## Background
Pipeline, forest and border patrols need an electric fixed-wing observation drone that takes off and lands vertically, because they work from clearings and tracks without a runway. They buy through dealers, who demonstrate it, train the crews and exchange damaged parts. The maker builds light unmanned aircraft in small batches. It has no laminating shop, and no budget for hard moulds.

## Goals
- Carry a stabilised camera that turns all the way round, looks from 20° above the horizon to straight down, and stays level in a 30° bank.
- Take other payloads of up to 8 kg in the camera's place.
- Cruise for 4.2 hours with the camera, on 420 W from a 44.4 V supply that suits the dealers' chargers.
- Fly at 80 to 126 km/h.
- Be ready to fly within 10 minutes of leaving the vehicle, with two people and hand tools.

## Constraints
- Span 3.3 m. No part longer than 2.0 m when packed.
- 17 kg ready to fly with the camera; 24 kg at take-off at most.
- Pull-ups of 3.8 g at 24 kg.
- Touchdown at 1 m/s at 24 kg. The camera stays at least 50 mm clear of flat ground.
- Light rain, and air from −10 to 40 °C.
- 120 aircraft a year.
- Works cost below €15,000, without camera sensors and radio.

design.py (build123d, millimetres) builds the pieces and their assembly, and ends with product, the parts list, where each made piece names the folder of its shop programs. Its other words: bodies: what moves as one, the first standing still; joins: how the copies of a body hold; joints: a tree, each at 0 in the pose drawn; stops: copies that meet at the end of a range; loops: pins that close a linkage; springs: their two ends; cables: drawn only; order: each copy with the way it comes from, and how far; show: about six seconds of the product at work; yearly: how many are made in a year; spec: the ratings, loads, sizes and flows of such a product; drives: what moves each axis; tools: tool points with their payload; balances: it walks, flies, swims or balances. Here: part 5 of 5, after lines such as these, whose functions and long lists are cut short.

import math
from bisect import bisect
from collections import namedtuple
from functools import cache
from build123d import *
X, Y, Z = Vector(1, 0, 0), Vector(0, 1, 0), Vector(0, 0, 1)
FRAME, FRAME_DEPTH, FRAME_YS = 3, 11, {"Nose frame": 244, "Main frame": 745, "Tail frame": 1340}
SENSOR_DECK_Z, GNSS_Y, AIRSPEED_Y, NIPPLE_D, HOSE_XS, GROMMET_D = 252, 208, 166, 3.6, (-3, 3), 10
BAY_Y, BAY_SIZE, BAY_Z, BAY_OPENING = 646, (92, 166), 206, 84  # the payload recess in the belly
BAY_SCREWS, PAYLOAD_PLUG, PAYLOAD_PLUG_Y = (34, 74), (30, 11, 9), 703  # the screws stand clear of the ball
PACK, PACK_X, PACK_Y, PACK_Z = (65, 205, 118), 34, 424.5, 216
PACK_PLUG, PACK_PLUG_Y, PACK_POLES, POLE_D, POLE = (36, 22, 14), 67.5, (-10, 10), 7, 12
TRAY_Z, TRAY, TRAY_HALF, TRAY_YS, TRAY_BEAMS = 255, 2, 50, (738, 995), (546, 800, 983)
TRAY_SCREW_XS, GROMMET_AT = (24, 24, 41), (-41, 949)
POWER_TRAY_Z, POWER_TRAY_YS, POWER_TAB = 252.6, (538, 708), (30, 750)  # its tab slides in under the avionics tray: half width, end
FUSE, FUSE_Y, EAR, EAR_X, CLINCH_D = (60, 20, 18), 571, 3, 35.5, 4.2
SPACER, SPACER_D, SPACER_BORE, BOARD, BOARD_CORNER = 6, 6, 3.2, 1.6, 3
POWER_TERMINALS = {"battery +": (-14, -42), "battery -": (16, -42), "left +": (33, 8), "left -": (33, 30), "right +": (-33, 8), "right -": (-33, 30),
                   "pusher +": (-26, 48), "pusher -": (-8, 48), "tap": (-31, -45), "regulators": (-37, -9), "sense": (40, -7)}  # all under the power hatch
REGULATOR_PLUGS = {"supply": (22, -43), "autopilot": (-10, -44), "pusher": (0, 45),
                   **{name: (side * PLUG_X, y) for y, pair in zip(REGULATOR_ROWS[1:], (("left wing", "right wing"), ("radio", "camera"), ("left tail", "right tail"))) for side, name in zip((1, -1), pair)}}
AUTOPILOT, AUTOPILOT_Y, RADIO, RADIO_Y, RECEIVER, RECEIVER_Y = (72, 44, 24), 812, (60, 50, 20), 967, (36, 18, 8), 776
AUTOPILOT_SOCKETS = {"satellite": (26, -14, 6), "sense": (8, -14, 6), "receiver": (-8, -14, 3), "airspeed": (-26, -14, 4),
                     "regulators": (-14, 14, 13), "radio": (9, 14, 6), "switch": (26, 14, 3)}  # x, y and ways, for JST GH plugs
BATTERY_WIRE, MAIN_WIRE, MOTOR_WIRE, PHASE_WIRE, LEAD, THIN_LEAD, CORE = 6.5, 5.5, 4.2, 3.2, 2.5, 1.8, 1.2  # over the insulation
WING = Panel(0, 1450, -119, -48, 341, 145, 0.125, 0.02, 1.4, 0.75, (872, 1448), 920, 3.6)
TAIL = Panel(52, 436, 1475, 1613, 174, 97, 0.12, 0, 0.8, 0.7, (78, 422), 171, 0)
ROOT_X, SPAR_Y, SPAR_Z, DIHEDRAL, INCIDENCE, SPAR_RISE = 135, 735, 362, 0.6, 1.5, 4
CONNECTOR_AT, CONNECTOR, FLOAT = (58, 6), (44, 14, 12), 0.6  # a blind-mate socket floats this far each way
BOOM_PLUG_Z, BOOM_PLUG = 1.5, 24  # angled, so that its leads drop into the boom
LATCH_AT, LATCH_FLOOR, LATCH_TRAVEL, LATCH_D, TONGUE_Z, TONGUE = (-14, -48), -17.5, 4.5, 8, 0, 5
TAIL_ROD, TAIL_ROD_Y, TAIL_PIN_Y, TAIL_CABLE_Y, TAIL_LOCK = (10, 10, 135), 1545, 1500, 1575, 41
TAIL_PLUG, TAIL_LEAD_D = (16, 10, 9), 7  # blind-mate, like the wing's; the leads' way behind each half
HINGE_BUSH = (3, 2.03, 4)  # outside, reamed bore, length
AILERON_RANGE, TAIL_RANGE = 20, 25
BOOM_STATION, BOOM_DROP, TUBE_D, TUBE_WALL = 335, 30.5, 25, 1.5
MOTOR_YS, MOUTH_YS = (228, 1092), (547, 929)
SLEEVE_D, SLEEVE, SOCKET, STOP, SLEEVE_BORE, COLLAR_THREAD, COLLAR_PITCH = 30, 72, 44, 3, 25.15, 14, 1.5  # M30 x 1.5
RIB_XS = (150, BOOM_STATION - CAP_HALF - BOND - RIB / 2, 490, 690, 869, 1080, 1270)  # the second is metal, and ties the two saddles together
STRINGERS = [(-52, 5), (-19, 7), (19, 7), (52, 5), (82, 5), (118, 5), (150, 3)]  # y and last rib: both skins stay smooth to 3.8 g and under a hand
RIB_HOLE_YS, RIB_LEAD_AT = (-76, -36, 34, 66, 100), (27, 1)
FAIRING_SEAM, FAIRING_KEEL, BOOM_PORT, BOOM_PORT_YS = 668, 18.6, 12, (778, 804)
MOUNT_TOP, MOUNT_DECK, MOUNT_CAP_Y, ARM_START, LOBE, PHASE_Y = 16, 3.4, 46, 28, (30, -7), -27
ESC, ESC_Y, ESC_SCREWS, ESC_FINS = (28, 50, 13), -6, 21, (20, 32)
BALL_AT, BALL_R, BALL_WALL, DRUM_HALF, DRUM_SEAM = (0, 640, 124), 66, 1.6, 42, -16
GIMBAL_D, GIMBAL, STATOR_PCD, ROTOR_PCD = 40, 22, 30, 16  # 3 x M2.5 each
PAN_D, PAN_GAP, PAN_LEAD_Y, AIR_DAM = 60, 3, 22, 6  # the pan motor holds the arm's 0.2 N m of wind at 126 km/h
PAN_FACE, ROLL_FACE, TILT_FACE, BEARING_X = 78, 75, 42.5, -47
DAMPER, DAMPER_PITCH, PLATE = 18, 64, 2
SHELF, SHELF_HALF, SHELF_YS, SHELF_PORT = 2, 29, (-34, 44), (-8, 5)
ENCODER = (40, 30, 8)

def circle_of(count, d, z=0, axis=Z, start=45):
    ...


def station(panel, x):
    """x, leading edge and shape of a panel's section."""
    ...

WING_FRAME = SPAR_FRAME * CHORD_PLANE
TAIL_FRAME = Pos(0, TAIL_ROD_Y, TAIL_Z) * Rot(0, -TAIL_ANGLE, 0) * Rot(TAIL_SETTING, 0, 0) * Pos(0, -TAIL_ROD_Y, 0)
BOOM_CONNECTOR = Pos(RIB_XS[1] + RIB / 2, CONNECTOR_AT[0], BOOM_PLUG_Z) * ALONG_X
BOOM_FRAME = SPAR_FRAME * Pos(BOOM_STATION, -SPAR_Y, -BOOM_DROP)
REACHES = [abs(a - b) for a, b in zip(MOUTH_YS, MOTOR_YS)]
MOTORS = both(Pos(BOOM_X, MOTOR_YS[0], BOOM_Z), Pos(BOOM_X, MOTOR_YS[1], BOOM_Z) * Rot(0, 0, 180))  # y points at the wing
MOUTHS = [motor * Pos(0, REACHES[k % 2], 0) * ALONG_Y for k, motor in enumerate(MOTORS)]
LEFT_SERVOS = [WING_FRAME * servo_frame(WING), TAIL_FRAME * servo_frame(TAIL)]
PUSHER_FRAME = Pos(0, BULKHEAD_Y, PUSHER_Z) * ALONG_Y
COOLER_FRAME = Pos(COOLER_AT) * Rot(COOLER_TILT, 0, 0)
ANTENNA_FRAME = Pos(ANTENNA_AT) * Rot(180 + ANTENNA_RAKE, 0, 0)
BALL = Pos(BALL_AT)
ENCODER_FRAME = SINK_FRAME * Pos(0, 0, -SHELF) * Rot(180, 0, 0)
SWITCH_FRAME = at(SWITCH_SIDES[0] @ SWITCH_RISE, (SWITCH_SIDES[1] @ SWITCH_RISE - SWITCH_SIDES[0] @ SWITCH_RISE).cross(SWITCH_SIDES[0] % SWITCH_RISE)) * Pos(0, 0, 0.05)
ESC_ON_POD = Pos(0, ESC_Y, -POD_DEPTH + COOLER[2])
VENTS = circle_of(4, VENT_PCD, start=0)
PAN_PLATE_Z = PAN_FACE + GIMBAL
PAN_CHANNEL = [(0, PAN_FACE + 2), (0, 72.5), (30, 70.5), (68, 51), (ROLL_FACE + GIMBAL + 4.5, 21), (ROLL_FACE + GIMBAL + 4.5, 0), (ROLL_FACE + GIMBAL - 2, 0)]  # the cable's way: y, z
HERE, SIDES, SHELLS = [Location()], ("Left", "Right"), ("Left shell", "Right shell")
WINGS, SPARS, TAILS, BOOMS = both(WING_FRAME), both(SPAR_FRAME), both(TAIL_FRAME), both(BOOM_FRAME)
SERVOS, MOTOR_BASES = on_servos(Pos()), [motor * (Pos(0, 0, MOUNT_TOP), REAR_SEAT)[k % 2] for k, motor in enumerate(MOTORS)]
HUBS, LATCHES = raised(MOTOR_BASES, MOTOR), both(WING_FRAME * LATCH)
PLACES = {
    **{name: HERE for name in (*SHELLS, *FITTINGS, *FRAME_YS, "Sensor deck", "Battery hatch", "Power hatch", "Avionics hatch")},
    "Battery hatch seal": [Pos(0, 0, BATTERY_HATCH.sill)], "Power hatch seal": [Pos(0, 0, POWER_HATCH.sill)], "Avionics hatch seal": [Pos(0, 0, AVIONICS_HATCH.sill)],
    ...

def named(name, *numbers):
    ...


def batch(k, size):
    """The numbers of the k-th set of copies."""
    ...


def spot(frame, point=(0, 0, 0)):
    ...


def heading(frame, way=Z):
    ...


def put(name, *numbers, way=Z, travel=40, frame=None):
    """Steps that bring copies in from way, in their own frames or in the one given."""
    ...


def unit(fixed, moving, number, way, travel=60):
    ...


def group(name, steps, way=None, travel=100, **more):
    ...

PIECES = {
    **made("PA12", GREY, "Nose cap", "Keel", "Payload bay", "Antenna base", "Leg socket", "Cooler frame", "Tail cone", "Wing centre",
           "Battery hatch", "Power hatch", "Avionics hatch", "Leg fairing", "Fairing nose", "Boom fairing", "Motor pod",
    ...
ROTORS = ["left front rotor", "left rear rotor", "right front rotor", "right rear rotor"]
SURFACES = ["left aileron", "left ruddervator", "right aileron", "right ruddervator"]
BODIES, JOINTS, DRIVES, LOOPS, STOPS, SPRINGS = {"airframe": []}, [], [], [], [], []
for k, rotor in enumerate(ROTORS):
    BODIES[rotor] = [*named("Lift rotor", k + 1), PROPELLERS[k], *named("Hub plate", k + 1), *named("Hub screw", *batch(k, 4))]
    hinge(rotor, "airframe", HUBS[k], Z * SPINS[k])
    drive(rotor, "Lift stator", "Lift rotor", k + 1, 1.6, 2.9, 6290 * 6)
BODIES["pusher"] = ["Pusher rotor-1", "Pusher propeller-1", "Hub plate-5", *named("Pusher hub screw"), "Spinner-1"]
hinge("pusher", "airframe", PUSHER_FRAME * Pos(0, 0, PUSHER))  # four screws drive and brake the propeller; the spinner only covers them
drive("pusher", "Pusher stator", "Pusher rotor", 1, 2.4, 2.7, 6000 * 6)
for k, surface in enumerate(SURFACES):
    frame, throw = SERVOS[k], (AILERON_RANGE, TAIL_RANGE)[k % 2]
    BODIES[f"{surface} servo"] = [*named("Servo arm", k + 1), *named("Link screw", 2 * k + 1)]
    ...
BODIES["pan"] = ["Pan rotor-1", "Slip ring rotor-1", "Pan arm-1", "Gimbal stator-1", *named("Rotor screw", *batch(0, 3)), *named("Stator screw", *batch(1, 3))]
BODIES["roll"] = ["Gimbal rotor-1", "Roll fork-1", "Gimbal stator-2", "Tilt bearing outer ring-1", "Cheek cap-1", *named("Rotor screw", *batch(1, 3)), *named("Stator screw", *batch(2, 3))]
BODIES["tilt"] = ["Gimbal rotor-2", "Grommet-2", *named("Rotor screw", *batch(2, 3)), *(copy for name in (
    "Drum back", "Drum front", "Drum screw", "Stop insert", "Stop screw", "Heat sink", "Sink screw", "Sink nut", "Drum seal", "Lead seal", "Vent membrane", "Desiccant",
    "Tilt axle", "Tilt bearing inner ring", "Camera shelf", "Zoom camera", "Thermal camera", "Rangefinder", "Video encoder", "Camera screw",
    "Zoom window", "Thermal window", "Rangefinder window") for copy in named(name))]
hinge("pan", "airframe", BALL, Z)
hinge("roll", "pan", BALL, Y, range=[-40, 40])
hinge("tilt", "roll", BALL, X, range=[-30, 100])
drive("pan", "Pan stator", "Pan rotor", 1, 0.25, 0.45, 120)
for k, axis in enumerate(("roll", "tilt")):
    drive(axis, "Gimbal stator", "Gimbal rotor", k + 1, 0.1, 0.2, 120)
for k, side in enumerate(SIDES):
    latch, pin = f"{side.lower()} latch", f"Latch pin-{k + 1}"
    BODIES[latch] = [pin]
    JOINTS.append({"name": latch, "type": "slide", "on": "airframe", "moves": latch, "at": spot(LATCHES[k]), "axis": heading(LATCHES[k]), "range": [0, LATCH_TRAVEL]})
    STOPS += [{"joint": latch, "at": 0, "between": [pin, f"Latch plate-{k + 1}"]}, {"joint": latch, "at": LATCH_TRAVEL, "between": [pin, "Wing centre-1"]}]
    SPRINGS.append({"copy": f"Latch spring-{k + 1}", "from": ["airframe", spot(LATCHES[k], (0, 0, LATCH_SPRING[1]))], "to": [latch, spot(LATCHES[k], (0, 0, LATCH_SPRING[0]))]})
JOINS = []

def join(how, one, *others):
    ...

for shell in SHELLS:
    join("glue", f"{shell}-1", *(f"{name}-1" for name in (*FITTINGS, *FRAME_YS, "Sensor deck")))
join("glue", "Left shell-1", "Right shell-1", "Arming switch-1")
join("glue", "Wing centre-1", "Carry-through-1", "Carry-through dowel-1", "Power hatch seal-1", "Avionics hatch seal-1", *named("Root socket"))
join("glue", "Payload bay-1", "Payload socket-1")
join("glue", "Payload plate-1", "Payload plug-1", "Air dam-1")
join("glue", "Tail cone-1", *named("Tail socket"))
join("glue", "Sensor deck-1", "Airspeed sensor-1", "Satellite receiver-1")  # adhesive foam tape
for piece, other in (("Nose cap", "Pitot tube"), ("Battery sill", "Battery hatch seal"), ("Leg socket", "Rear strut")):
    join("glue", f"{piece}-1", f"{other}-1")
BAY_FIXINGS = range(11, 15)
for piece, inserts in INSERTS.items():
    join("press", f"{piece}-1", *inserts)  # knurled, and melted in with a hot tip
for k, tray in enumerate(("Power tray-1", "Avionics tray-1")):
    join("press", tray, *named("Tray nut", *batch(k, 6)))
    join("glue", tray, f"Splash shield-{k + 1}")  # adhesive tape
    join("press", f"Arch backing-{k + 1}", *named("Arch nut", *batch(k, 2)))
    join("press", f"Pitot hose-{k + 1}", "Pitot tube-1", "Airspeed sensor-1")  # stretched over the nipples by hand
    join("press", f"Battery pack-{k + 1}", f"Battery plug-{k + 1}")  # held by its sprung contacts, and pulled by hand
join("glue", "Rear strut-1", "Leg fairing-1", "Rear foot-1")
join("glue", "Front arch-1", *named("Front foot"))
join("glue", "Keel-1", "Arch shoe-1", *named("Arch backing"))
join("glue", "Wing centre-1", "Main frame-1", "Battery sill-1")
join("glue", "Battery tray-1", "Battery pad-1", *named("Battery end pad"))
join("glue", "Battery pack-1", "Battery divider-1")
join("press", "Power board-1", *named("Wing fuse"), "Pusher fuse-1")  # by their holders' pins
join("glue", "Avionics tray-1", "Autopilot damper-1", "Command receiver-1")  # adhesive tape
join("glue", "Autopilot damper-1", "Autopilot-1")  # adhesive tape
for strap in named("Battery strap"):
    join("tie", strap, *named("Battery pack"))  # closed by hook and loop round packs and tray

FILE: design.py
for k, side in enumerate(SIDES):
    n, own = k + 1, lambda name: f"{side} {name}-1"
    ribs = [f"Rib {r + 1}-{n}" for r in range(len(RIB_XS))]
    bushes = named("Spar bush", *batch(k, 2))
    stringers = [f"Stringer {s + 1}-{n}" for s in range(len(STRINGERS))]
    join("glue", f"Root spar-{n}", f"Wing joiner-{n}", own("root rib"), f"Main saddle-{n}", ribs[1], *bushes)
    join("glue", f"Outer spar-{n}", f"Tip spar-{n}", *bushes)
    join("glue", ribs[1], f"Main saddle-{n}", f"Rear saddle-{n}", f"Boom socket-{n}")
    join("glue", f"Rear spar-{n}", own("root rib"), f"Rear saddle-{n}", ribs[1])
    join("press", f"Boom socket-{n}", f"Boom plug-{n}")  # held by its sprung contacts and its latch, and pulled by hand
    for stringer, (_, last) in zip(stringers, STRINGERS):
        join("glue", stringer, ribs[0], *ribs[2:last])
    join("glue", own("root rib"), f"Root plug-{n}", f"Latch tongue-{n}")
    for skin in (own("upper skin"), own("lower skin")):
        join("glue", skin, own("root rib"), own("aileron spar"), own("wing tip"), f"Nose strip-{n}", ribs[0], *ribs[2:], *stringers)
    join("glue", own("lower skin"), own("upper skin"), own("servo frame"))
    join("glue", own("tail panel"), f"Tail rod-{n}", f"Tail dowel-{n}", f"Tail pin-{n}", f"Tail plug-{n}")
    for tip, wire in (("wing tip", "Aileron"), ("tail panel", "Tail")):
        join("glue", own(tip), f"{wire} hinge wire-{n}")  # one drop at the tip
    join("glue", f"Boom tube-{n}", *named("Boom sleeve", *batch(k, 2)), *named("Arm socket", *batch(k, 2)))
    join("glue", f"Fairing nose-{n}", f"Boom sleeve-{2 * k + 1}")
    join("clamp", f"Boom tube-{n}", *named("Clamp cap", *batch(k, 2)), f"Main saddle-{n}", f"Rear saddle-{n}")
ARMS, MOUNTS = ([f"{name}-{n}" for n in (1, 2) for name in names] for names in (("Front arm", "Rear arm"), ("Motor mount", "Rear motor mount")))
for k, surface in enumerate(SURFACES):
    join("glue", f"{surface.capitalize()}-1", f"Control horn-{k + 1}", *named("Hinge bush", *batch(2 * k + 1, 3)))
    join("glue", f"{SIDES[k // 2]} {('aileron spar', 'tail panel')[k % 2]}-1", *named("Hinge bush", *batch(2 * k, 3)))
    join("glue", f"Heat bridge-{k + 1}", MOUNTS[k], f"Gap pad-{k + 1}")  # the pad is tacky
    join("glue", ARMS[k], f"Arm plug-{k + 1}")
    join("clamp", ARMS[k], MOUNTS[k], f"Clamp cap-{k + 5}")
join("glue", "Pan rotor-1", "Slip ring rotor-1")
join("glue", "Drum back-1", "Heat sink-1", "Drum seal-1", "Vent membrane-1", "Desiccant-1")  # the sink is sealed all round, and its screws are set in sealant
join("press", "Camera shelf-1", *named("Sink nut"))
join("press", "Tilt axle-1", "Lead seal-1")
join("glue", "Roll fork-1", "Tilt bearing outer ring-1", "Cheek cap-1")  # the bearing has retaining compound on both rings
join("glue", "Tilt axle-1", "Drum back-1", "Tilt bearing inner ring-1")
join("glue", "Camera shelf-1", "Video encoder-1")  # heat-conducting tape
join("glue", "Drum front-1", "Zoom window-1", "Thermal window-1", *named("Rangefinder window"))


# Order of assembly
def servo_steps(k):
    frame, n = SERVOS[k], k + 1
    linkage = [*unit("Servo case", "Servo arm", n, Z), *put("Rod end", 2 * k + 1, way=-Z), *put("Link screw", 2 * k + 1), *put("Pushrod", n),
               *put("Jam nut", 2 * k + 1), *put("Jam nut", 2 * k + 2, way=-Z), *put("Rod end", 2 * k + 2, way=-Y)]
    cover = [*put(f"{SIDES[k // 2]} servo cover", k % 2 + 1), *group(f"{SURFACES[k]} linkage", linkage, heading(frame), 40), *put("Servo screw", *batch(k, 2))]
    return [*group(f"{SURFACES[k]} drive", cover, heading(frame, -Z), 40), *put("Cover screw", *batch(k, 4)), *put("Link screw", 2 * k + 2, travel=15)]


def bush_steps(k, in_flap):
    numbers = batch(2 * k + in_flap, 3)
    return [{"put": named("Hinge bush", *numbers), "path": [heading(PLACES["Hinge bush"][numbers[0] - 1], Z * (HINGE_BUSH[2] + 0.5)), heading(SERVOS[k], Y * (-20 if in_flap else 20))]}]


def flap_steps(k, wire):
    surface = SURFACES[k]
    fitted = [*put(surface.capitalize()), *put("Control horn", k + 1, way=-Z), *bush_steps(k, True)]
    return [*bush_steps(k, False), *group(f"{surface} with horn", fitted, path=[heading(SERVOS[k], Y * 7), heading(SERVOS[k], -Z * 60)]), *put(wire, k // 2 + 1, travel=640)]


def wing_steps(k):
    side, n, out = SIDES[k], k + 1, X * (1, -1)[k]
    along = lambda name, number, way, travel: put(name, number, way=out * way, travel=travel, frame=WINGS[k])
    boom = [*put("Boom tube", n), *put("Arm socket", *batch(k, 2), way=-Z), *put("Boom sleeve", *batch(k, 2), way=-Z), *put("Clocking screw", *batch(k, 2)), *put("Socket screw", *batch(k, 2)),
            *put("Collar seal", *batch(k, 2), way=-Z)]
    floor = [*put(f"{side} lower skin"), *put(f"{side} aileron spar"), *put(f"{side} servo frame")]
    return [*put("Root spar", n), *along("Rib 2", n, -1, 335), *along("Grommet", n + 2, -1, 20), *along("Rib 1", n, -1, 170), *along(f"{side} root rib", 1, -1, 40), *along("Rear spar", n, -1, 380),
            *along("Main saddle", n, 1, 260), *along("Rear saddle", n, 1, 260), *along("Rib 3", n, 1, 90), *along("Wing joiner", n, -1, 220),
            *group(f"{side.lower()} outer spar", [*put("Outer spar", n), *put("Spar bush", 2 * k + 2, way=-Z, travel=120), *put("Spar bush", 2 * k + 1, way=-Z)], heading(WINGS[k], out), 120),
            *along("Rib 4", n, 1, 430), *along("Rib 5", n, 1, 250), *along("Rib 6", n, 1, 40), *along("Tip spar", n, 1, 80), *along("Rib 7", n, 1, 30),
            *along("Latch tongue", n, -1, 140), *put("Tongue screw", n), *along("Root plug", n, -1, 140), *along("Boom socket", n, 1, 30),
            *(step for s in range(len(STRINGERS)) for step in put(f"Stringer {s + 1}", n, travel=50)), *put("Nose strip", n, way=-Y, frame=WINGS[k]),
            *group(f"{side.lower()} wing floor", floor, heading(WINGS[k], -Z), 70), *put(f"{side} upper skin", travel=70),
            *along(f"{side} wing tip", 1, 1, 40), *flap_steps(2 * k, "Aileron hinge wire"), *servo_steps(2 * k),
            {"put": named("Boom plug", n), "path": [heading(WINGS[k], out * 8), heading(WINGS[k], -Z * 50)]},  # while the boom hangs on its leads
            *group(f"{side.lower()} boom", boom, heading(BOOMS[k], -Z), 50), *put("Clamp cap", *batch(k, 2), way=-Z), *put("Cap screw", *batch(k, 8)),
            *put("Fairing nose", n, way=-Y, travel=140), *put("Boom fairing", n, way=-Z, travel=70), *put("Keel screw", *batch(k, 2))]


def tail_steps(k):
    return [*put(f"{SIDES[k]} tail panel"), *put("Tail rod", k + 1, way=-Z, travel=100), *put("Tail dowel", k + 1, way=-Z), *put("Tail pin", k + 1, way=-Z), *put("Tail plug", k + 1, way=-Z),
            *flap_steps(2 * k + 1, "Tail hinge wire"), *servo_steps(2 * k + 1)]


def arm_steps(k):
    n = k + 1
    head = [{"put": [MOUNTS[k]]}, *unit("Lift stator", "Lift rotor", n, Z), *put("Motor screw", *batch(k, 4)), *put("Heat bridge", n, way=-Z), *put("Gap pad", n, way=-Z)]
    pod = [*put("Motor pod", n), *put("Speed controller", n), *put("Controller screw", *batch(k, 2))]
    return [{"put": [ARMS[k]]}, *put("Arm plug", n), *put("Arm collar", n, way=-Z, travel=330), *group(f"{ROTORS[k]} head", head, Z, 50),
            *put("Clamp cap", n + 4, way=-Z), *put("Cap screw", *batch(k + 4, 4)), *group(f"{ROTORS[k]} pod", pod, -Z, 50), *put("Pod screw", *batch(k, 2)), *put("Keel screw", n + 4)]


def tray_steps(k, tray):
    return [*put(tray), *put("Tray nut", *batch(k, 6)), *put("Splash shield", k + 1)]


def board_steps(k, board, box):
    return [*put("Board spacer", *batch(k, 4), travel=150), *board, *put("Board screw", *batch(k, 4), travel=150), *put(box, travel=150), *put("Ear screw", *batch(k, 2), travel=150)]


ELECTRONICS = [  # all of it goes in through the hatches of the closed fuselage
    *group("power", [*tray_steps(0, "Power tray"), *board_steps(0, group("power board", [*put("Power board"), *put("Wing fuse"), *put("Pusher fuse")], Z, 150), "Main fuse")], path=[[0, -212, 0], [0, 0, 200]]), *put("Tray screw", 5, 6, travel=160),
    *group("autopilot", [*put("Autopilot damper"), *put("Autopilot")], Z, 150), *board_steps(1, put("Regulator board", travel=150), "Data radio")]
FITTED = {  # what goes on each fitting before it is bonded into the left shell
    "Nose cap": put("Pitot tube", travel=90),
    "Sensor deck": [*put("Airspeed sensor"), *put("Satellite receiver")],
    "Keel": [*put("Tray insert", *batch(0, 4)), *(step for k, side in enumerate(SIDES) for step in group(f"{side.lower()} backing", [*put("Arch backing", k + 1), *put("Arch nut", *batch(k, 2))], Z, 30)),
             *put("Battery tray"), *put("Tray screw", *batch(0, 4)), *put("Battery pad"), *put("Battery end pad")],
    "Payload bay": [*put("Tray insert", *BAY_FIXINGS), *put("Payload socket")], "Power tray frame": put("Tray insert", 5, 6), "Front tray frame": put("Tray insert", 7, 8), "Rear tray frame": put("Tray insert", 9, 10),
    "Antenna base": [*put("Antenna jack", way=-Z), *put("Jack nut")],
    "Tail cone": [*put("Tail socket"), *group("pusher drive", [*put("Tail bulkhead"), *unit("Pusher stator", "Pusher rotor", 1, Y), *put("Motor screw", *batch(4, 4))], Y, 80), *put("Bulkhead screw")]}
WING_CENTRE = [*put("Wing centre"), *put("Hatch insert", 3, 4, 5, 6, travel=70), *put("Carry-through", way=X, travel=290), *put("Carry-through dowel"), *put("Root socket"),
               *put("Latch spring", way=-Z, travel=70), *put("Latch pin", way=-Z, travel=70), *put("Latch plate", way=-Z), *put("Latch screw"),
               *put("Tie washer", *batch(1, 4), travel=15), *put("Web bolt", travel=30), *put("Tie strap", way=-Z, travel=12), *put("Tie nut", *batch(1, 4), travel=12)]
COOLING = [*put("Cooler plate"), *put("Speed controller", 5), *put("Controller screw", 9, 10)]
SENSORS = [*put("Camera shelf"), *put("Sink nut", travel=5), *put("Grommet", 2), *put("Thermal camera"), *put("Rangefinder"), *put("Camera screw", 1, 2, 3, 4), *put("Zoom camera", way=-Z),
           *put("Camera screw", 5, 6, 7), {"put": ["Video encoder-1"], "path": [heading(ENCODER_FRAME, Z * 2), [70, 0, 0]]}]
FACE = [*put("Drum front"), *put("Zoom window"), *put("Thermal window"), *put("Rangefinder window")]
CAMERA = [*put("Pan plate"), *unit("Pan stator", "Pan rotor", 1, -Z), *put("Stator screw", *batch(0, 3)), *unit("Slip ring case", "Slip ring rotor", 1, Z), *put("Slip ring screw"),
          *put("Damper", way=-Z), *put("Damper screw", *batch(0, 4)), *group("payload mount", [*put("Payload plate"), *put("Air dam"), *put("Payload plug", way=-Z)], -Z, 40), *put("Damper screw", *batch(1, 4)),
          *put("Pan arm", way=-Z), *put("Rotor screw", *batch(0, 3)), *unit("Gimbal stator", "Gimbal rotor", 1, -Y, 180), *put("Stator screw", *batch(1, 3)),
          *put("Roll fork", way=-Y, travel=160), *put("Rotor screw", *batch(1, 3), travel=150),
          {"put": ["Gimbal stator-2", "Gimbal rotor-2"], "path": [[-40, 0, 0], [0, -110, 0]]}, *put("Stator screw", *batch(2, 3)),
          *group("drum", [*put("Drum back"), *put("Stop insert"), *put("Heat sink"), {"put": ["Vent membrane-1"], "path": [[20, 0, 0], [0, -70, 0]]},
                          {"put": ["Desiccant-1"], "path": [[-20, 0, 0], [0, -70, 0]]}], -Y, 150),
          *put("Rotor screw", *batch(2, 3), travel=120), *group("axle", [*put("Tilt axle"), *put("Lead seal", way=-Z)], -X, 40), *put("Stop screw"),
          *unit("Tilt bearing outer ring", "Tilt bearing inner ring", 1, -X), *put("Cheek cap"),
          *group("sensors", SENSORS, -Y, 130), *put("Sink screw", travel=25), *put("Drum screw", 1, 2, travel=130), *put("Drum seal", way=-Y, travel=50), *group("ball face", FACE, -Y, 70), *put("Drum screw", 3, 4, 5, 6, travel=70)]
ORDER = [
    {"put": ["Left shell-1"]}, *put("Arming switch"), *(step for name in (*FRAME_YS, "Leg socket", "Cooler frame", "Crown strip", "Front crown strip", "Belly strip") for step in put(name, way=-X, travel=220)),
    *(step for name, steps in FITTED.items() for step in group(name.lower(), [*put(name), *steps], -X, 220)), *put("Pitot hose", way=-X),
    *group("avionics tray", [*tray_steps(1, "Avionics tray"), *put("Grommet", 1), *put("Command receiver")], Z, 160), *put("Tray screw", 7, 8, 9, 10, travel=160),
    *group("battery sill", [*put("Battery sill"), *put("Hatch insert", 1, 2)], -X, 220), *group("wing centre", WING_CENTRE, -X, 280),
    *put("Tie washer", *batch(0, 4), travel=15), *put("Tie bolt", travel=20), *put("Tie nut", *batch(0, 4), travel=12), *put("Right shell", way=-X, travel=160), *ELECTRONICS,
    *put("Arch shoe", way=-Z), *group("undercarriage", [*put("Front arch"), *put("Front foot", way=-Z)], -Z, 40), *put("Arch bolt"),
    *put("Antenna"), *put("Rear strut", way=-Z, travel=70), *put("Leg fairing", way=-Z, travel=270), *put("Rear foot", way=-Z),
    *group("pusher controller", COOLING, heading(COOLER_FRAME, -Z), 40), *put("Cooler screw"),
    *(step for k, side in enumerate(SIDES) for step in group(f"{side.lower()} wing", wing_steps(k), heading(WINGS[k], X * (1, -1)[k]), 150, aside={f"Latch pin-{k + 1}": heading(LATCHES[k], Z * LATCH_TRAVEL)})),
    *(step for k, side in enumerate(SIDES) for step in group(f"{side.lower()} tail", tail_steps(k), heading(TAILS[k], X * (1, -1)[k]), 70)), *put("Tail lock screw"),
    *(step for k, rotor in enumerate(ROTORS) for step in group(f"{rotor} arm", arm_steps(k), heading(MOUTHS[k], -Z), 80)),
    *group("camera", CAMERA, -Z, 80), *put("Tray screw", *BAY_FIXINGS, travel=160),
    {"put": named("Battery strap"), "in_place": "threaded"},
    *group("left pack", [*put("Battery pack", 1), *put("Battery divider", way=-Z)], Z, 200), *put("Battery pack", 2, travel=200),
    *put("Battery plug", travel=80), *put("Battery hatch seal", travel=100), *put("Power hatch seal", travel=70), *put("Avionics hatch seal", travel=70),
    *group("battery hatch", [*put("Battery hatch"), *put("Hatch insert", 7), *put("Hatch knob")], Z, 100),
    *put("Power hatch", travel=70), *put("Avionics hatch", travel=70), *put("Hatch screw", travel=80),
    *put("Clockwise propeller"), *put("Anticlockwise propeller"), *put("Pusher propeller", way=-Z), *put("Hub plate"), *put("Hub screw"), *put("Pusher hub screw"), *put("Spinner"),
]

# Supply: two 6S packs in series, 44.4 V, 40 Ah; either anti-spark plug isolates the aircraft.
#   44.4 V, 84 A in hover, 124 A in transition and 282 A for seconds: packs > 8 AWG > 200 A fuse > 350 A studs on the power board >
#       a 100 A fuse for each wing and one of 60 A for the pusher > 180 A studs >
#       10 AWG to each wing root and on to the boom's plug (116 A at most) > 12 AWG to each lift controller (80 A), and 12 AWG to the pusher's controller (80 A).
#       Three 14 AWG phases lead from each controller to its motor (58 A at most).
#   44.4 V, 5 A at most, tapped ahead of the 200 A fuse so that the controls outlive it: slow 8 A ceramic fuse that breaks 1,500 A > regulator board, which clamps surges
#       at 61 V and makes seven rails of 5 A, each with its own current limit and behind its own fast 3 A fuse.
#   5 V, 1 A, from two sources, the regulator board and a converter on the power board: autopilot, and through it the satellite receiver, airspeed sensor, command receiver and arming switch.
#   7.4 V, four rails: one for each servo, with its own driver and encoder, by the wing and tail leads; 0.7 A at rated torque, 3 A stalled.
#   12 V, 0.8 A: data radio.
#   12 V, 2.7 A and 4.5 A at the motors' peak: payload connector > pan motor, and through the slip ring the roll and tilt motors, each with its own driver and encoder,
#       the video encoder and the three sensors.
# Video: both cameras > video encoder > 100 Mbit/s Ethernet (blue) through tilt axle, roll shaft, slip ring and payload connector > data radio > coaxial lead > antenna.
# Slip ring and payload connector: 2 ways for 12 V, 2 for ground, 2 for CAN, 4 for Ethernet, 2 spare.
# The autopilot's nine pulse outputs and its CAN bus go out through the regulator board.
# It reads volts, amperes and charge from the power board, whose shunts lie in the battery's minus lead and so count every load.
# The arming switch stops the pulses to all five controllers. The motors are braked electrically, and there is no fan.
# Ring lugs, small plugs, ties and the braided sleeves at metal edges aren't drawn
CABLES, RED, DARK, SIGNAL, VIDEO = [], "red silicone", "black silicone", "grey silicone", "blue silicone"


def cable(d, finish, *corners, pair=False, bend=8):
    """Runs straight between corners and bends round them; a body's name holds for the corners after it. pair: also on the right."""
    names, points, body = [], [], "airframe"
    for corner in corners:
        if isinstance(corner, str):
            body = corner
        else:
            names.append(body)
            points.append(Vector(corner))
    runs = [b - a for a, b in zip(points, points[1:])]
    turn = [0, *(math.tan(math.radians(a.get_angle(b)) / 2) for a, b in zip(runs, runs[1:])), 0]
    room = [run.length / max(turn[k] + turn[k + 1], 0.01) for k, run in enumerate(runs)]
    through = [(names[0], points[0], runs[0])]
    for k in range(1, len(runs)):
        reach = min(max(bend * d * turn[k], 2), 0.98 * min(room[k - 1], room[k]) * turn[k])
        through += [(names[k], points[k] + run.normalized() * side * reach, run) for run, side in ((runs[k - 1], -1), (runs[k], 1))[reach < 0.5:]]
    through.append((names[-1], points[-1], runs[-1]))
    for hand in (1, -1)[:1 + pair]:
        CABLES.append({"d": d, "finish": finish, "through": [[name, *([hand * v.X, v.Y, v.Z] for v in (point, way.normalized()))] for name, point, way in through]})


def ribbon(*corners, across=(0.9, 0.9, 0.9), video=False, **more):
    """Three cores side by side: plus, minus and signal; the Ethernet lead may lie beside them."""
    cores = (RED, DARK, SIGNAL, VIDEO)[:3 + video]
    for k, finish in enumerate(cores):
        cable(CORE, finish, *(corner if isinstance(corner, str) else Vector(corner) + Vector(across) * (k - (len(cores) - 1) / 2) for corner in corners), **more)


def laid(frame, *points):
    return [spot(frame, point) for point in points]

def rising(frame, point, z):
    """Up from a terminal to the height z."""
    x, y, foot = spot(frame, point)
    return [(x, y, foot), (x, y, z)]


terminal = lambda name, z: rising(PLACES["Power board"][0], (*POWER_TERMINALS[name], 6 if name == "sense" else 11.5), z)
plug = lambda name, z: rising(PLACES["Regulator board"][0], (*REGULATOR_PLUGS[name], BOARD), z)
socket = lambda name, z: rising(PLACES["Autopilot"][0], (*AUTOPILOT_SOCKETS[name][:2], AUTOPILOT[2] - 5), z)
radio = lambda x, z: rising(PLACES["Data radio"][0], (x, -18, RADIO[2]), z)
fuse = lambda x, face, z: (x, FUSE_Y + face * FUSE[1] / 2, POWER_TRAY_Z + TRAY + z)
lug = lambda name, d: Vector(terminal(name, 0)[0]) + Z * (d / 2 - 0.5)
ROOT_Y, ROOT_Z, ROOT_BACK = *CONNECTOR_AT, CONNECTOR[2]


def to_boom_socket(y):
    return laid(WING_FRAME, (ROOT_BACK, y, ROOT_Z), (RIB_XS[0] - 20, y, BOOM_PLUG_Z), (BOOM_CONNECTOR.position.X - ROOT_BACK, y, BOOM_PLUG_Z))


def from_pack(side, pole, z):
    """From a battery plug, over the pack's edge and down behind it to the height z."""
    x, top, gap = side * (PACK_X + PACK_POLES[pole]), PACK_Z + PACK[2] + PACK_PLUG[2] / 2, PACK_Y + PACK[1] / 2 + 12
    return (x, PACK_Y + PACK_PLUG_Y + PACK_PLUG[1] / 2, top), (x, gap, top), (x, gap, z)


cable(BATTERY_WIRE, DARK, *from_pack(1, 0, 0)[:2], *from_pack(-1, 0, 0)[1::-1], bend=4)
inlet, plus = Vector(fuse(-24, -1, 10)), from_pack(-1, 1, 310)
cable(BATTERY_WIRE, RED, *plus, (inlet.X, plus[2][1], inlet.Z), inlet, bend=4)
cable(BATTERY_WIRE, RED, fuse(10, 1, 14), lug("battery +", BATTERY_WIRE))
cable(LEAD, RED, fuse(-26, 1, 14), lug("tap", LEAD))
cable(BATTERY_WIRE, DARK, *from_pack(1, 1, 286), lug("battery -", BATTERY_WIRE), bend=4)
for side, pole, finish in ((1, "+", RED), (-1, "-", DARK)):
    cable(MAIN_WIRE, finish, *terminal(f"left {pole}", 308 + side * 8), (56, 750, 312 + side * 8), (56, 778 - side * 8, 346), *laid(WING_FRAME, (-76, ROOT_Y - 6 - side * 6, ROOT_Z), (-ROOT_BACK - FLOAT, ROOT_Y - 6 - side * 6, ROOT_Z)), pair=True)
    cable(MAIN_WIRE, finish, *to_boom_socket(ROOT_Y - 6 - side * 6), pair=True)
    lane = -17 - side * 3
    cable(MOTOR_WIRE, finish, *terminal(f"pusher {pole}", 322), (lane, 740, 322), (lane, 1130, 312), *laid(COOLER_FRAME, (-7 - side * 3, -85, 30), (-7 - side * 3, -52, 10), (-7 - side * 3, -ESC[1] / 2, 10)))
for pole, finish in ((2.5, RED), (-2.5, DARK)):
    cable(LEAD, finish, *(Vector(point) + Y * pole for point in terminal("regulators", 292 + pole)), (-43, 650, 292 + pole), (-43, 760, 292 + pole), (10, 836, 292 + pole),
          *(Vector(point) + X * pole for point in plug("supply", 292 + pole)[::-1]))
ribbon(*plug("left wing", 300), (58, 822, 330), *laid(WING_FRAME, (-76, ROOT_Y + 12, ROOT_Z), (-ROOT_BACK - FLOAT, ROOT_Y + 12, ROOT_Z)), across=Y * CORE, pair=True)

# Wing, booms and arms
ribbon(*laid(WING_FRAME, (ROOT_BACK, ROOT_Y - 17.5, ROOT_Z), (ROOT_BACK + 10, ROOT_Y - 17.5, ROOT_Z), (90, *RIB_LEAD_AT), (BOOM_STATION + 30, *RIB_LEAD_AT)),
       *laid(WING_FRAME, *((x, RIB_HOLE_YS[2], WING.camber * station(WING, x)[2][0]) for x in (RIB_XS[2] - 20, RIB_XS[4] + 8))),
       *laid(LEFT_SERVOS[0], (-16, -17, 2), (3.5, -17, 2)), across=Y * CORE, pair=True)
for k, way in enumerate((-1, 1)):
    port = BOOM_PORT_YS[k]
    cable(THIN_LEAD, SIGNAL, *to_boom_socket(ROOT_Y + 12 + 2 * way), pair=True)
    for d, finish, x, y, depth in ((MOTOR_WIRE, RED, 2.4, 0, -3), (MOTOR_WIRE, DARK, -2.4, 0, -3), (THIN_LEAD, SIGNAL, 0, -3.8 * way, -7.5)):
        start = (WING_FRAME * Pos(BOOM_STATION + x, port + y - SPAR_Y, BOOM_PLUG_Z - CONNECTOR[1] / 2)).position
        y = (BOOM_FRAME.inverse() * Pos(start)).position.Y
        cable(d, finish, start, *laid(BOOM_FRAME, (x, y, depth), (x, MOUTH_YS[k] - way * (SOCKET + 17.5), depth)), pair=True)
        cable(d, finish, *laid(MOTORS[k], (x, REACHES[k] + SOCKET - 14.5, 3 + depth), (x, ESC_Y + ESC[1] / 2, 3 + depth)), pair=True)
    for phase in circle_of(3, 5, start=90):
        cable(PHASE_WIRE, DARK, spot(MOTORS[k] * Pos(0, PHASE_Y, ESC_ON_POD.position.Z + ESC[2]) * phase), spot(MOTOR_BASES[k] * Pos(0, PHASE_Y, 0) * phase), pair=True)

# Tail
cable(THIN_LEAD, SIGNAL, *plug("pusher", 304), (4, 1130, 304), *laid(COOLER_FRAME, (4, -80, 24), (4, -50, 10), (4, -ESC[1] / 2, 10)))
for k, phase in enumerate(circle_of(3, 4.2, start=90)):
    vent = PUSHER_FRAME * VENTS[1] * phase
    cable(PHASE_WIRE, DARK, *laid(COOLER_FRAME, (4 - 4 * k, ESC[1] / 2, 10), (4 - 4 * k, 48, 10)), (4 - 4 * k, 1390, 312), *laid(vent, (0, 0, -130), (0, 0, 0)))
ribbon(*plug("left tail", 312), (20, 1150, 322), (14, 1400, 324), (12, TAIL_ROD_Y + 8, 326), (2, TAIL_CABLE_Y, 330),
       *laid(TAIL_FRAME, (6, TAIL_CABLE_Y, 0), (TAIL.x0 - TAIL_PLUG[2] - FLOAT, TAIL_CABLE_Y, 0)), pair=True)
ribbon(*laid(TAIL_FRAME, (TAIL.x0 + TAIL_PLUG[2], TAIL_CABLE_Y, 0), (TAIL.x0 + 20, TAIL_CABLE_Y, 0)), *laid(LEFT_SERVOS[1], (-30, -17, 2), (3.5, -17, 2)), across=Y * CORE, pair=True)

# Sensors and radios
for name, side, x, y in (("satellite", 1, 25, GNSS_Y), ("airspeed", -1, 13, AIRSPEED_Y)):
    ribbon(*socket(name, 328), (side * 46, 640, 328), (side * 76, 570, 286), (side * 76, 305, 276), (side * 44, 235, 262), (side * 44, y, SENSOR_DECK_Z + 5), (side * (x - 1), y, SENSOR_DECK_Z + 5))
ribbon(*terminal("sense", 290), (0, 660, 298), *socket("sense", 298)[::-1])
ribbon(*plug("autopilot", 302), *socket("regulators", 302)[::-1], across=X * CORE)
ribbon(*socket("switch", 328), (30, 1100, 332), *laid(SWITCH_FRAME, (0, 0, -26), (0, 0, -13)))
ribbon(*rising(PLACES["Command receiver"][0], (-8, 0, RECEIVER[2]), 292), *socket("receiver", 292)[::-1], across=X * CORE)
cable(LEAD, SIGNAL, *socket("radio", 299), *radio(9, 299)[::-1])
ribbon(*plug("radio", 290), *radio(21, 290)[::-1], across=X * CORE)
cable(LEAD, DARK, (-RADIO[0] / 2, GROMMET_AT[1], 270), (*GROMMET_AT, 270), (*GROMMET_AT, 241), (0, 925, 241), *laid(ANTENNA_FRAME, (0, 0, -30), (0, 0, -16)))

# Camera ball
payload = lambda x, z: rising(PLACES["Payload socket"][0], (0, x, -PAYLOAD_PLUG[2]), z)
ribbon(*payload(-8, 238), (-58, 712, 238), (-58, 770, 276), (-58, 880, 284), *plug("camera", 284)[::-1], across=(0, 0.9, 0.9))
cable(LEAD, VIDEO, *payload(4, 244), (-63, 718, 244), (-64, 770, 282), (-62, 930, 292), *radio(-21, 292)[::-1])
deck, front = BALL_AT[2] + PAN_PLATE_Z, PAYLOAD_PLUG_Y - PAYLOAD_PLUG[1] / 2
to_plug = lambda x, z: [(x, front - 10, z), (x, front - 10, BAY_Z + 5), (x, front, BAY_Z + 5)]
ribbon((0, BALL_AT[1] + 5.5, deck + 12), *to_plug(-3.5, deck + 12), across=X * CORE, video=True)
ribbon(*rising(BALL, (0, PAN_LEAD_Y, PAN_PLATE_Z), deck + 7), *to_plug(4, deck + 7), across=X * CORE)
ribbon("pan", *laid(BALL, *((0, y, z) for y, z in ((0, PAN_PLATE_Z + PLATE - 9), *PAN_CHANNEL[1:-1], (ROLL_FACE + GIMBAL - 3, 0)))), across=(0.8, 0.65, 0.65), video=True, bend=5)
_, encoder_y, encoder_z = (ENCODER_FRAME * Pos(0, 0, ENCODER[2] / 2)).position
for side, end in ((1, [(50, 34, 0), (57, 26, 0), (57, GIMBAL_D / 2, 0)]), (-1, [(-50, 34, 0), (-55.3, 24, 0), (-55.3, 0, 0), (-47, 0, 0)])):
    groove = [(side * 68.2 * math.sin(a), 68.2 * math.cos(a), 0) for a in (math.radians(a) for a in (14, 26, 38))]
    inner = ("tilt", *laid(BALL, (-41, 0, 0), (-34, 0, 0), (-31, 4, 10), (-31, encoder_y, encoder_z), (-ENCODER[0] / 2, encoder_y, encoder_z))) if side < 0 else ()
    ribbon("pan", spot(BALL, (side, ROLL_FACE + GIMBAL - 1, 0)), "roll", *laid(BALL, (side, 68.2, 0), *groove, (side * 47, 43, 0), *end), *inner, across=Z * CORE, video=side < 0, bend=5.4)
for *start, corner in ((*SHELF_PORT, -4, 5), (-14, -2, 18, 18), (17, 8, 18, 18)):  # zoom camera, thermal camera, rangefinder
    ribbon("tilt", *laid(BALL, start, (start[0], corner, corner)), spot(BALL * ENCODER_FRAME, (start[0], 0, ENCODER[2])), across=X * CORE)

def flaps(roll, pitch):
    return {f"{surface} servo": pitch if k % 2 else roll * (1 if k < 2 else -1) for k, surface in enumerate(SURFACES)}


def turns(lift, push):
    return {**{rotor: 360 * lift for rotor in ROTORS}, "pusher": 360 * push}


SHOW = [{"move": {**turns(3, 0), "tilt": 60}, "seconds": 1.5, "steady": True},
        {"move": {**turns(6, 3), **flaps(0, -TAIL_RANGE), "tilt": 90, "pan": 60}, "seconds": 1.5, "steady": True},
        {"move": {**turns(6, 6), **flaps(AILERON_RANGE, TAIL_RANGE), "pan": 180, "roll": 30, "tilt": 40}, "seconds": 1.2, "steady": True},
        {"move": {**turns(6, 9), **flaps(-AILERON_RANGE, 0), "pan": 290, "roll": -30, "tilt": -20}, "seconds": 1.2, "steady": True},
        {"move": {**turns(6, 11), **flaps(0, 0), "pan": 360, "roll": 0, "tilt": 0}, "seconds": 0.8, "steady": True}]

product = {
    "name": "Electric VTOL fixed-wing observation drone, 3.3 m span",
    "yearly": 120,
    "pieces": PIECES,
    "bodies": BODIES,
    "joins": JOINS,
    "joints": JOINTS,
    "loops": LOOPS,
    "stops": STOPS,
    "springs": SPRINGS,
    "drives": DRIVES,
    "tools": [{"on": "Payload bay-1", "at": [0, BAY_Y, BAY_Z], "payload_kg": 8}],
    "balances": True,  # it flies
    "cables": CABLES,
    "order": ORDER,
    "show": SHOW,
    "spec": {"size": [3290, 1810, None], "grams": 17000, "volts": 44.4, "watts": 420, "run_hours": 4.2},
}
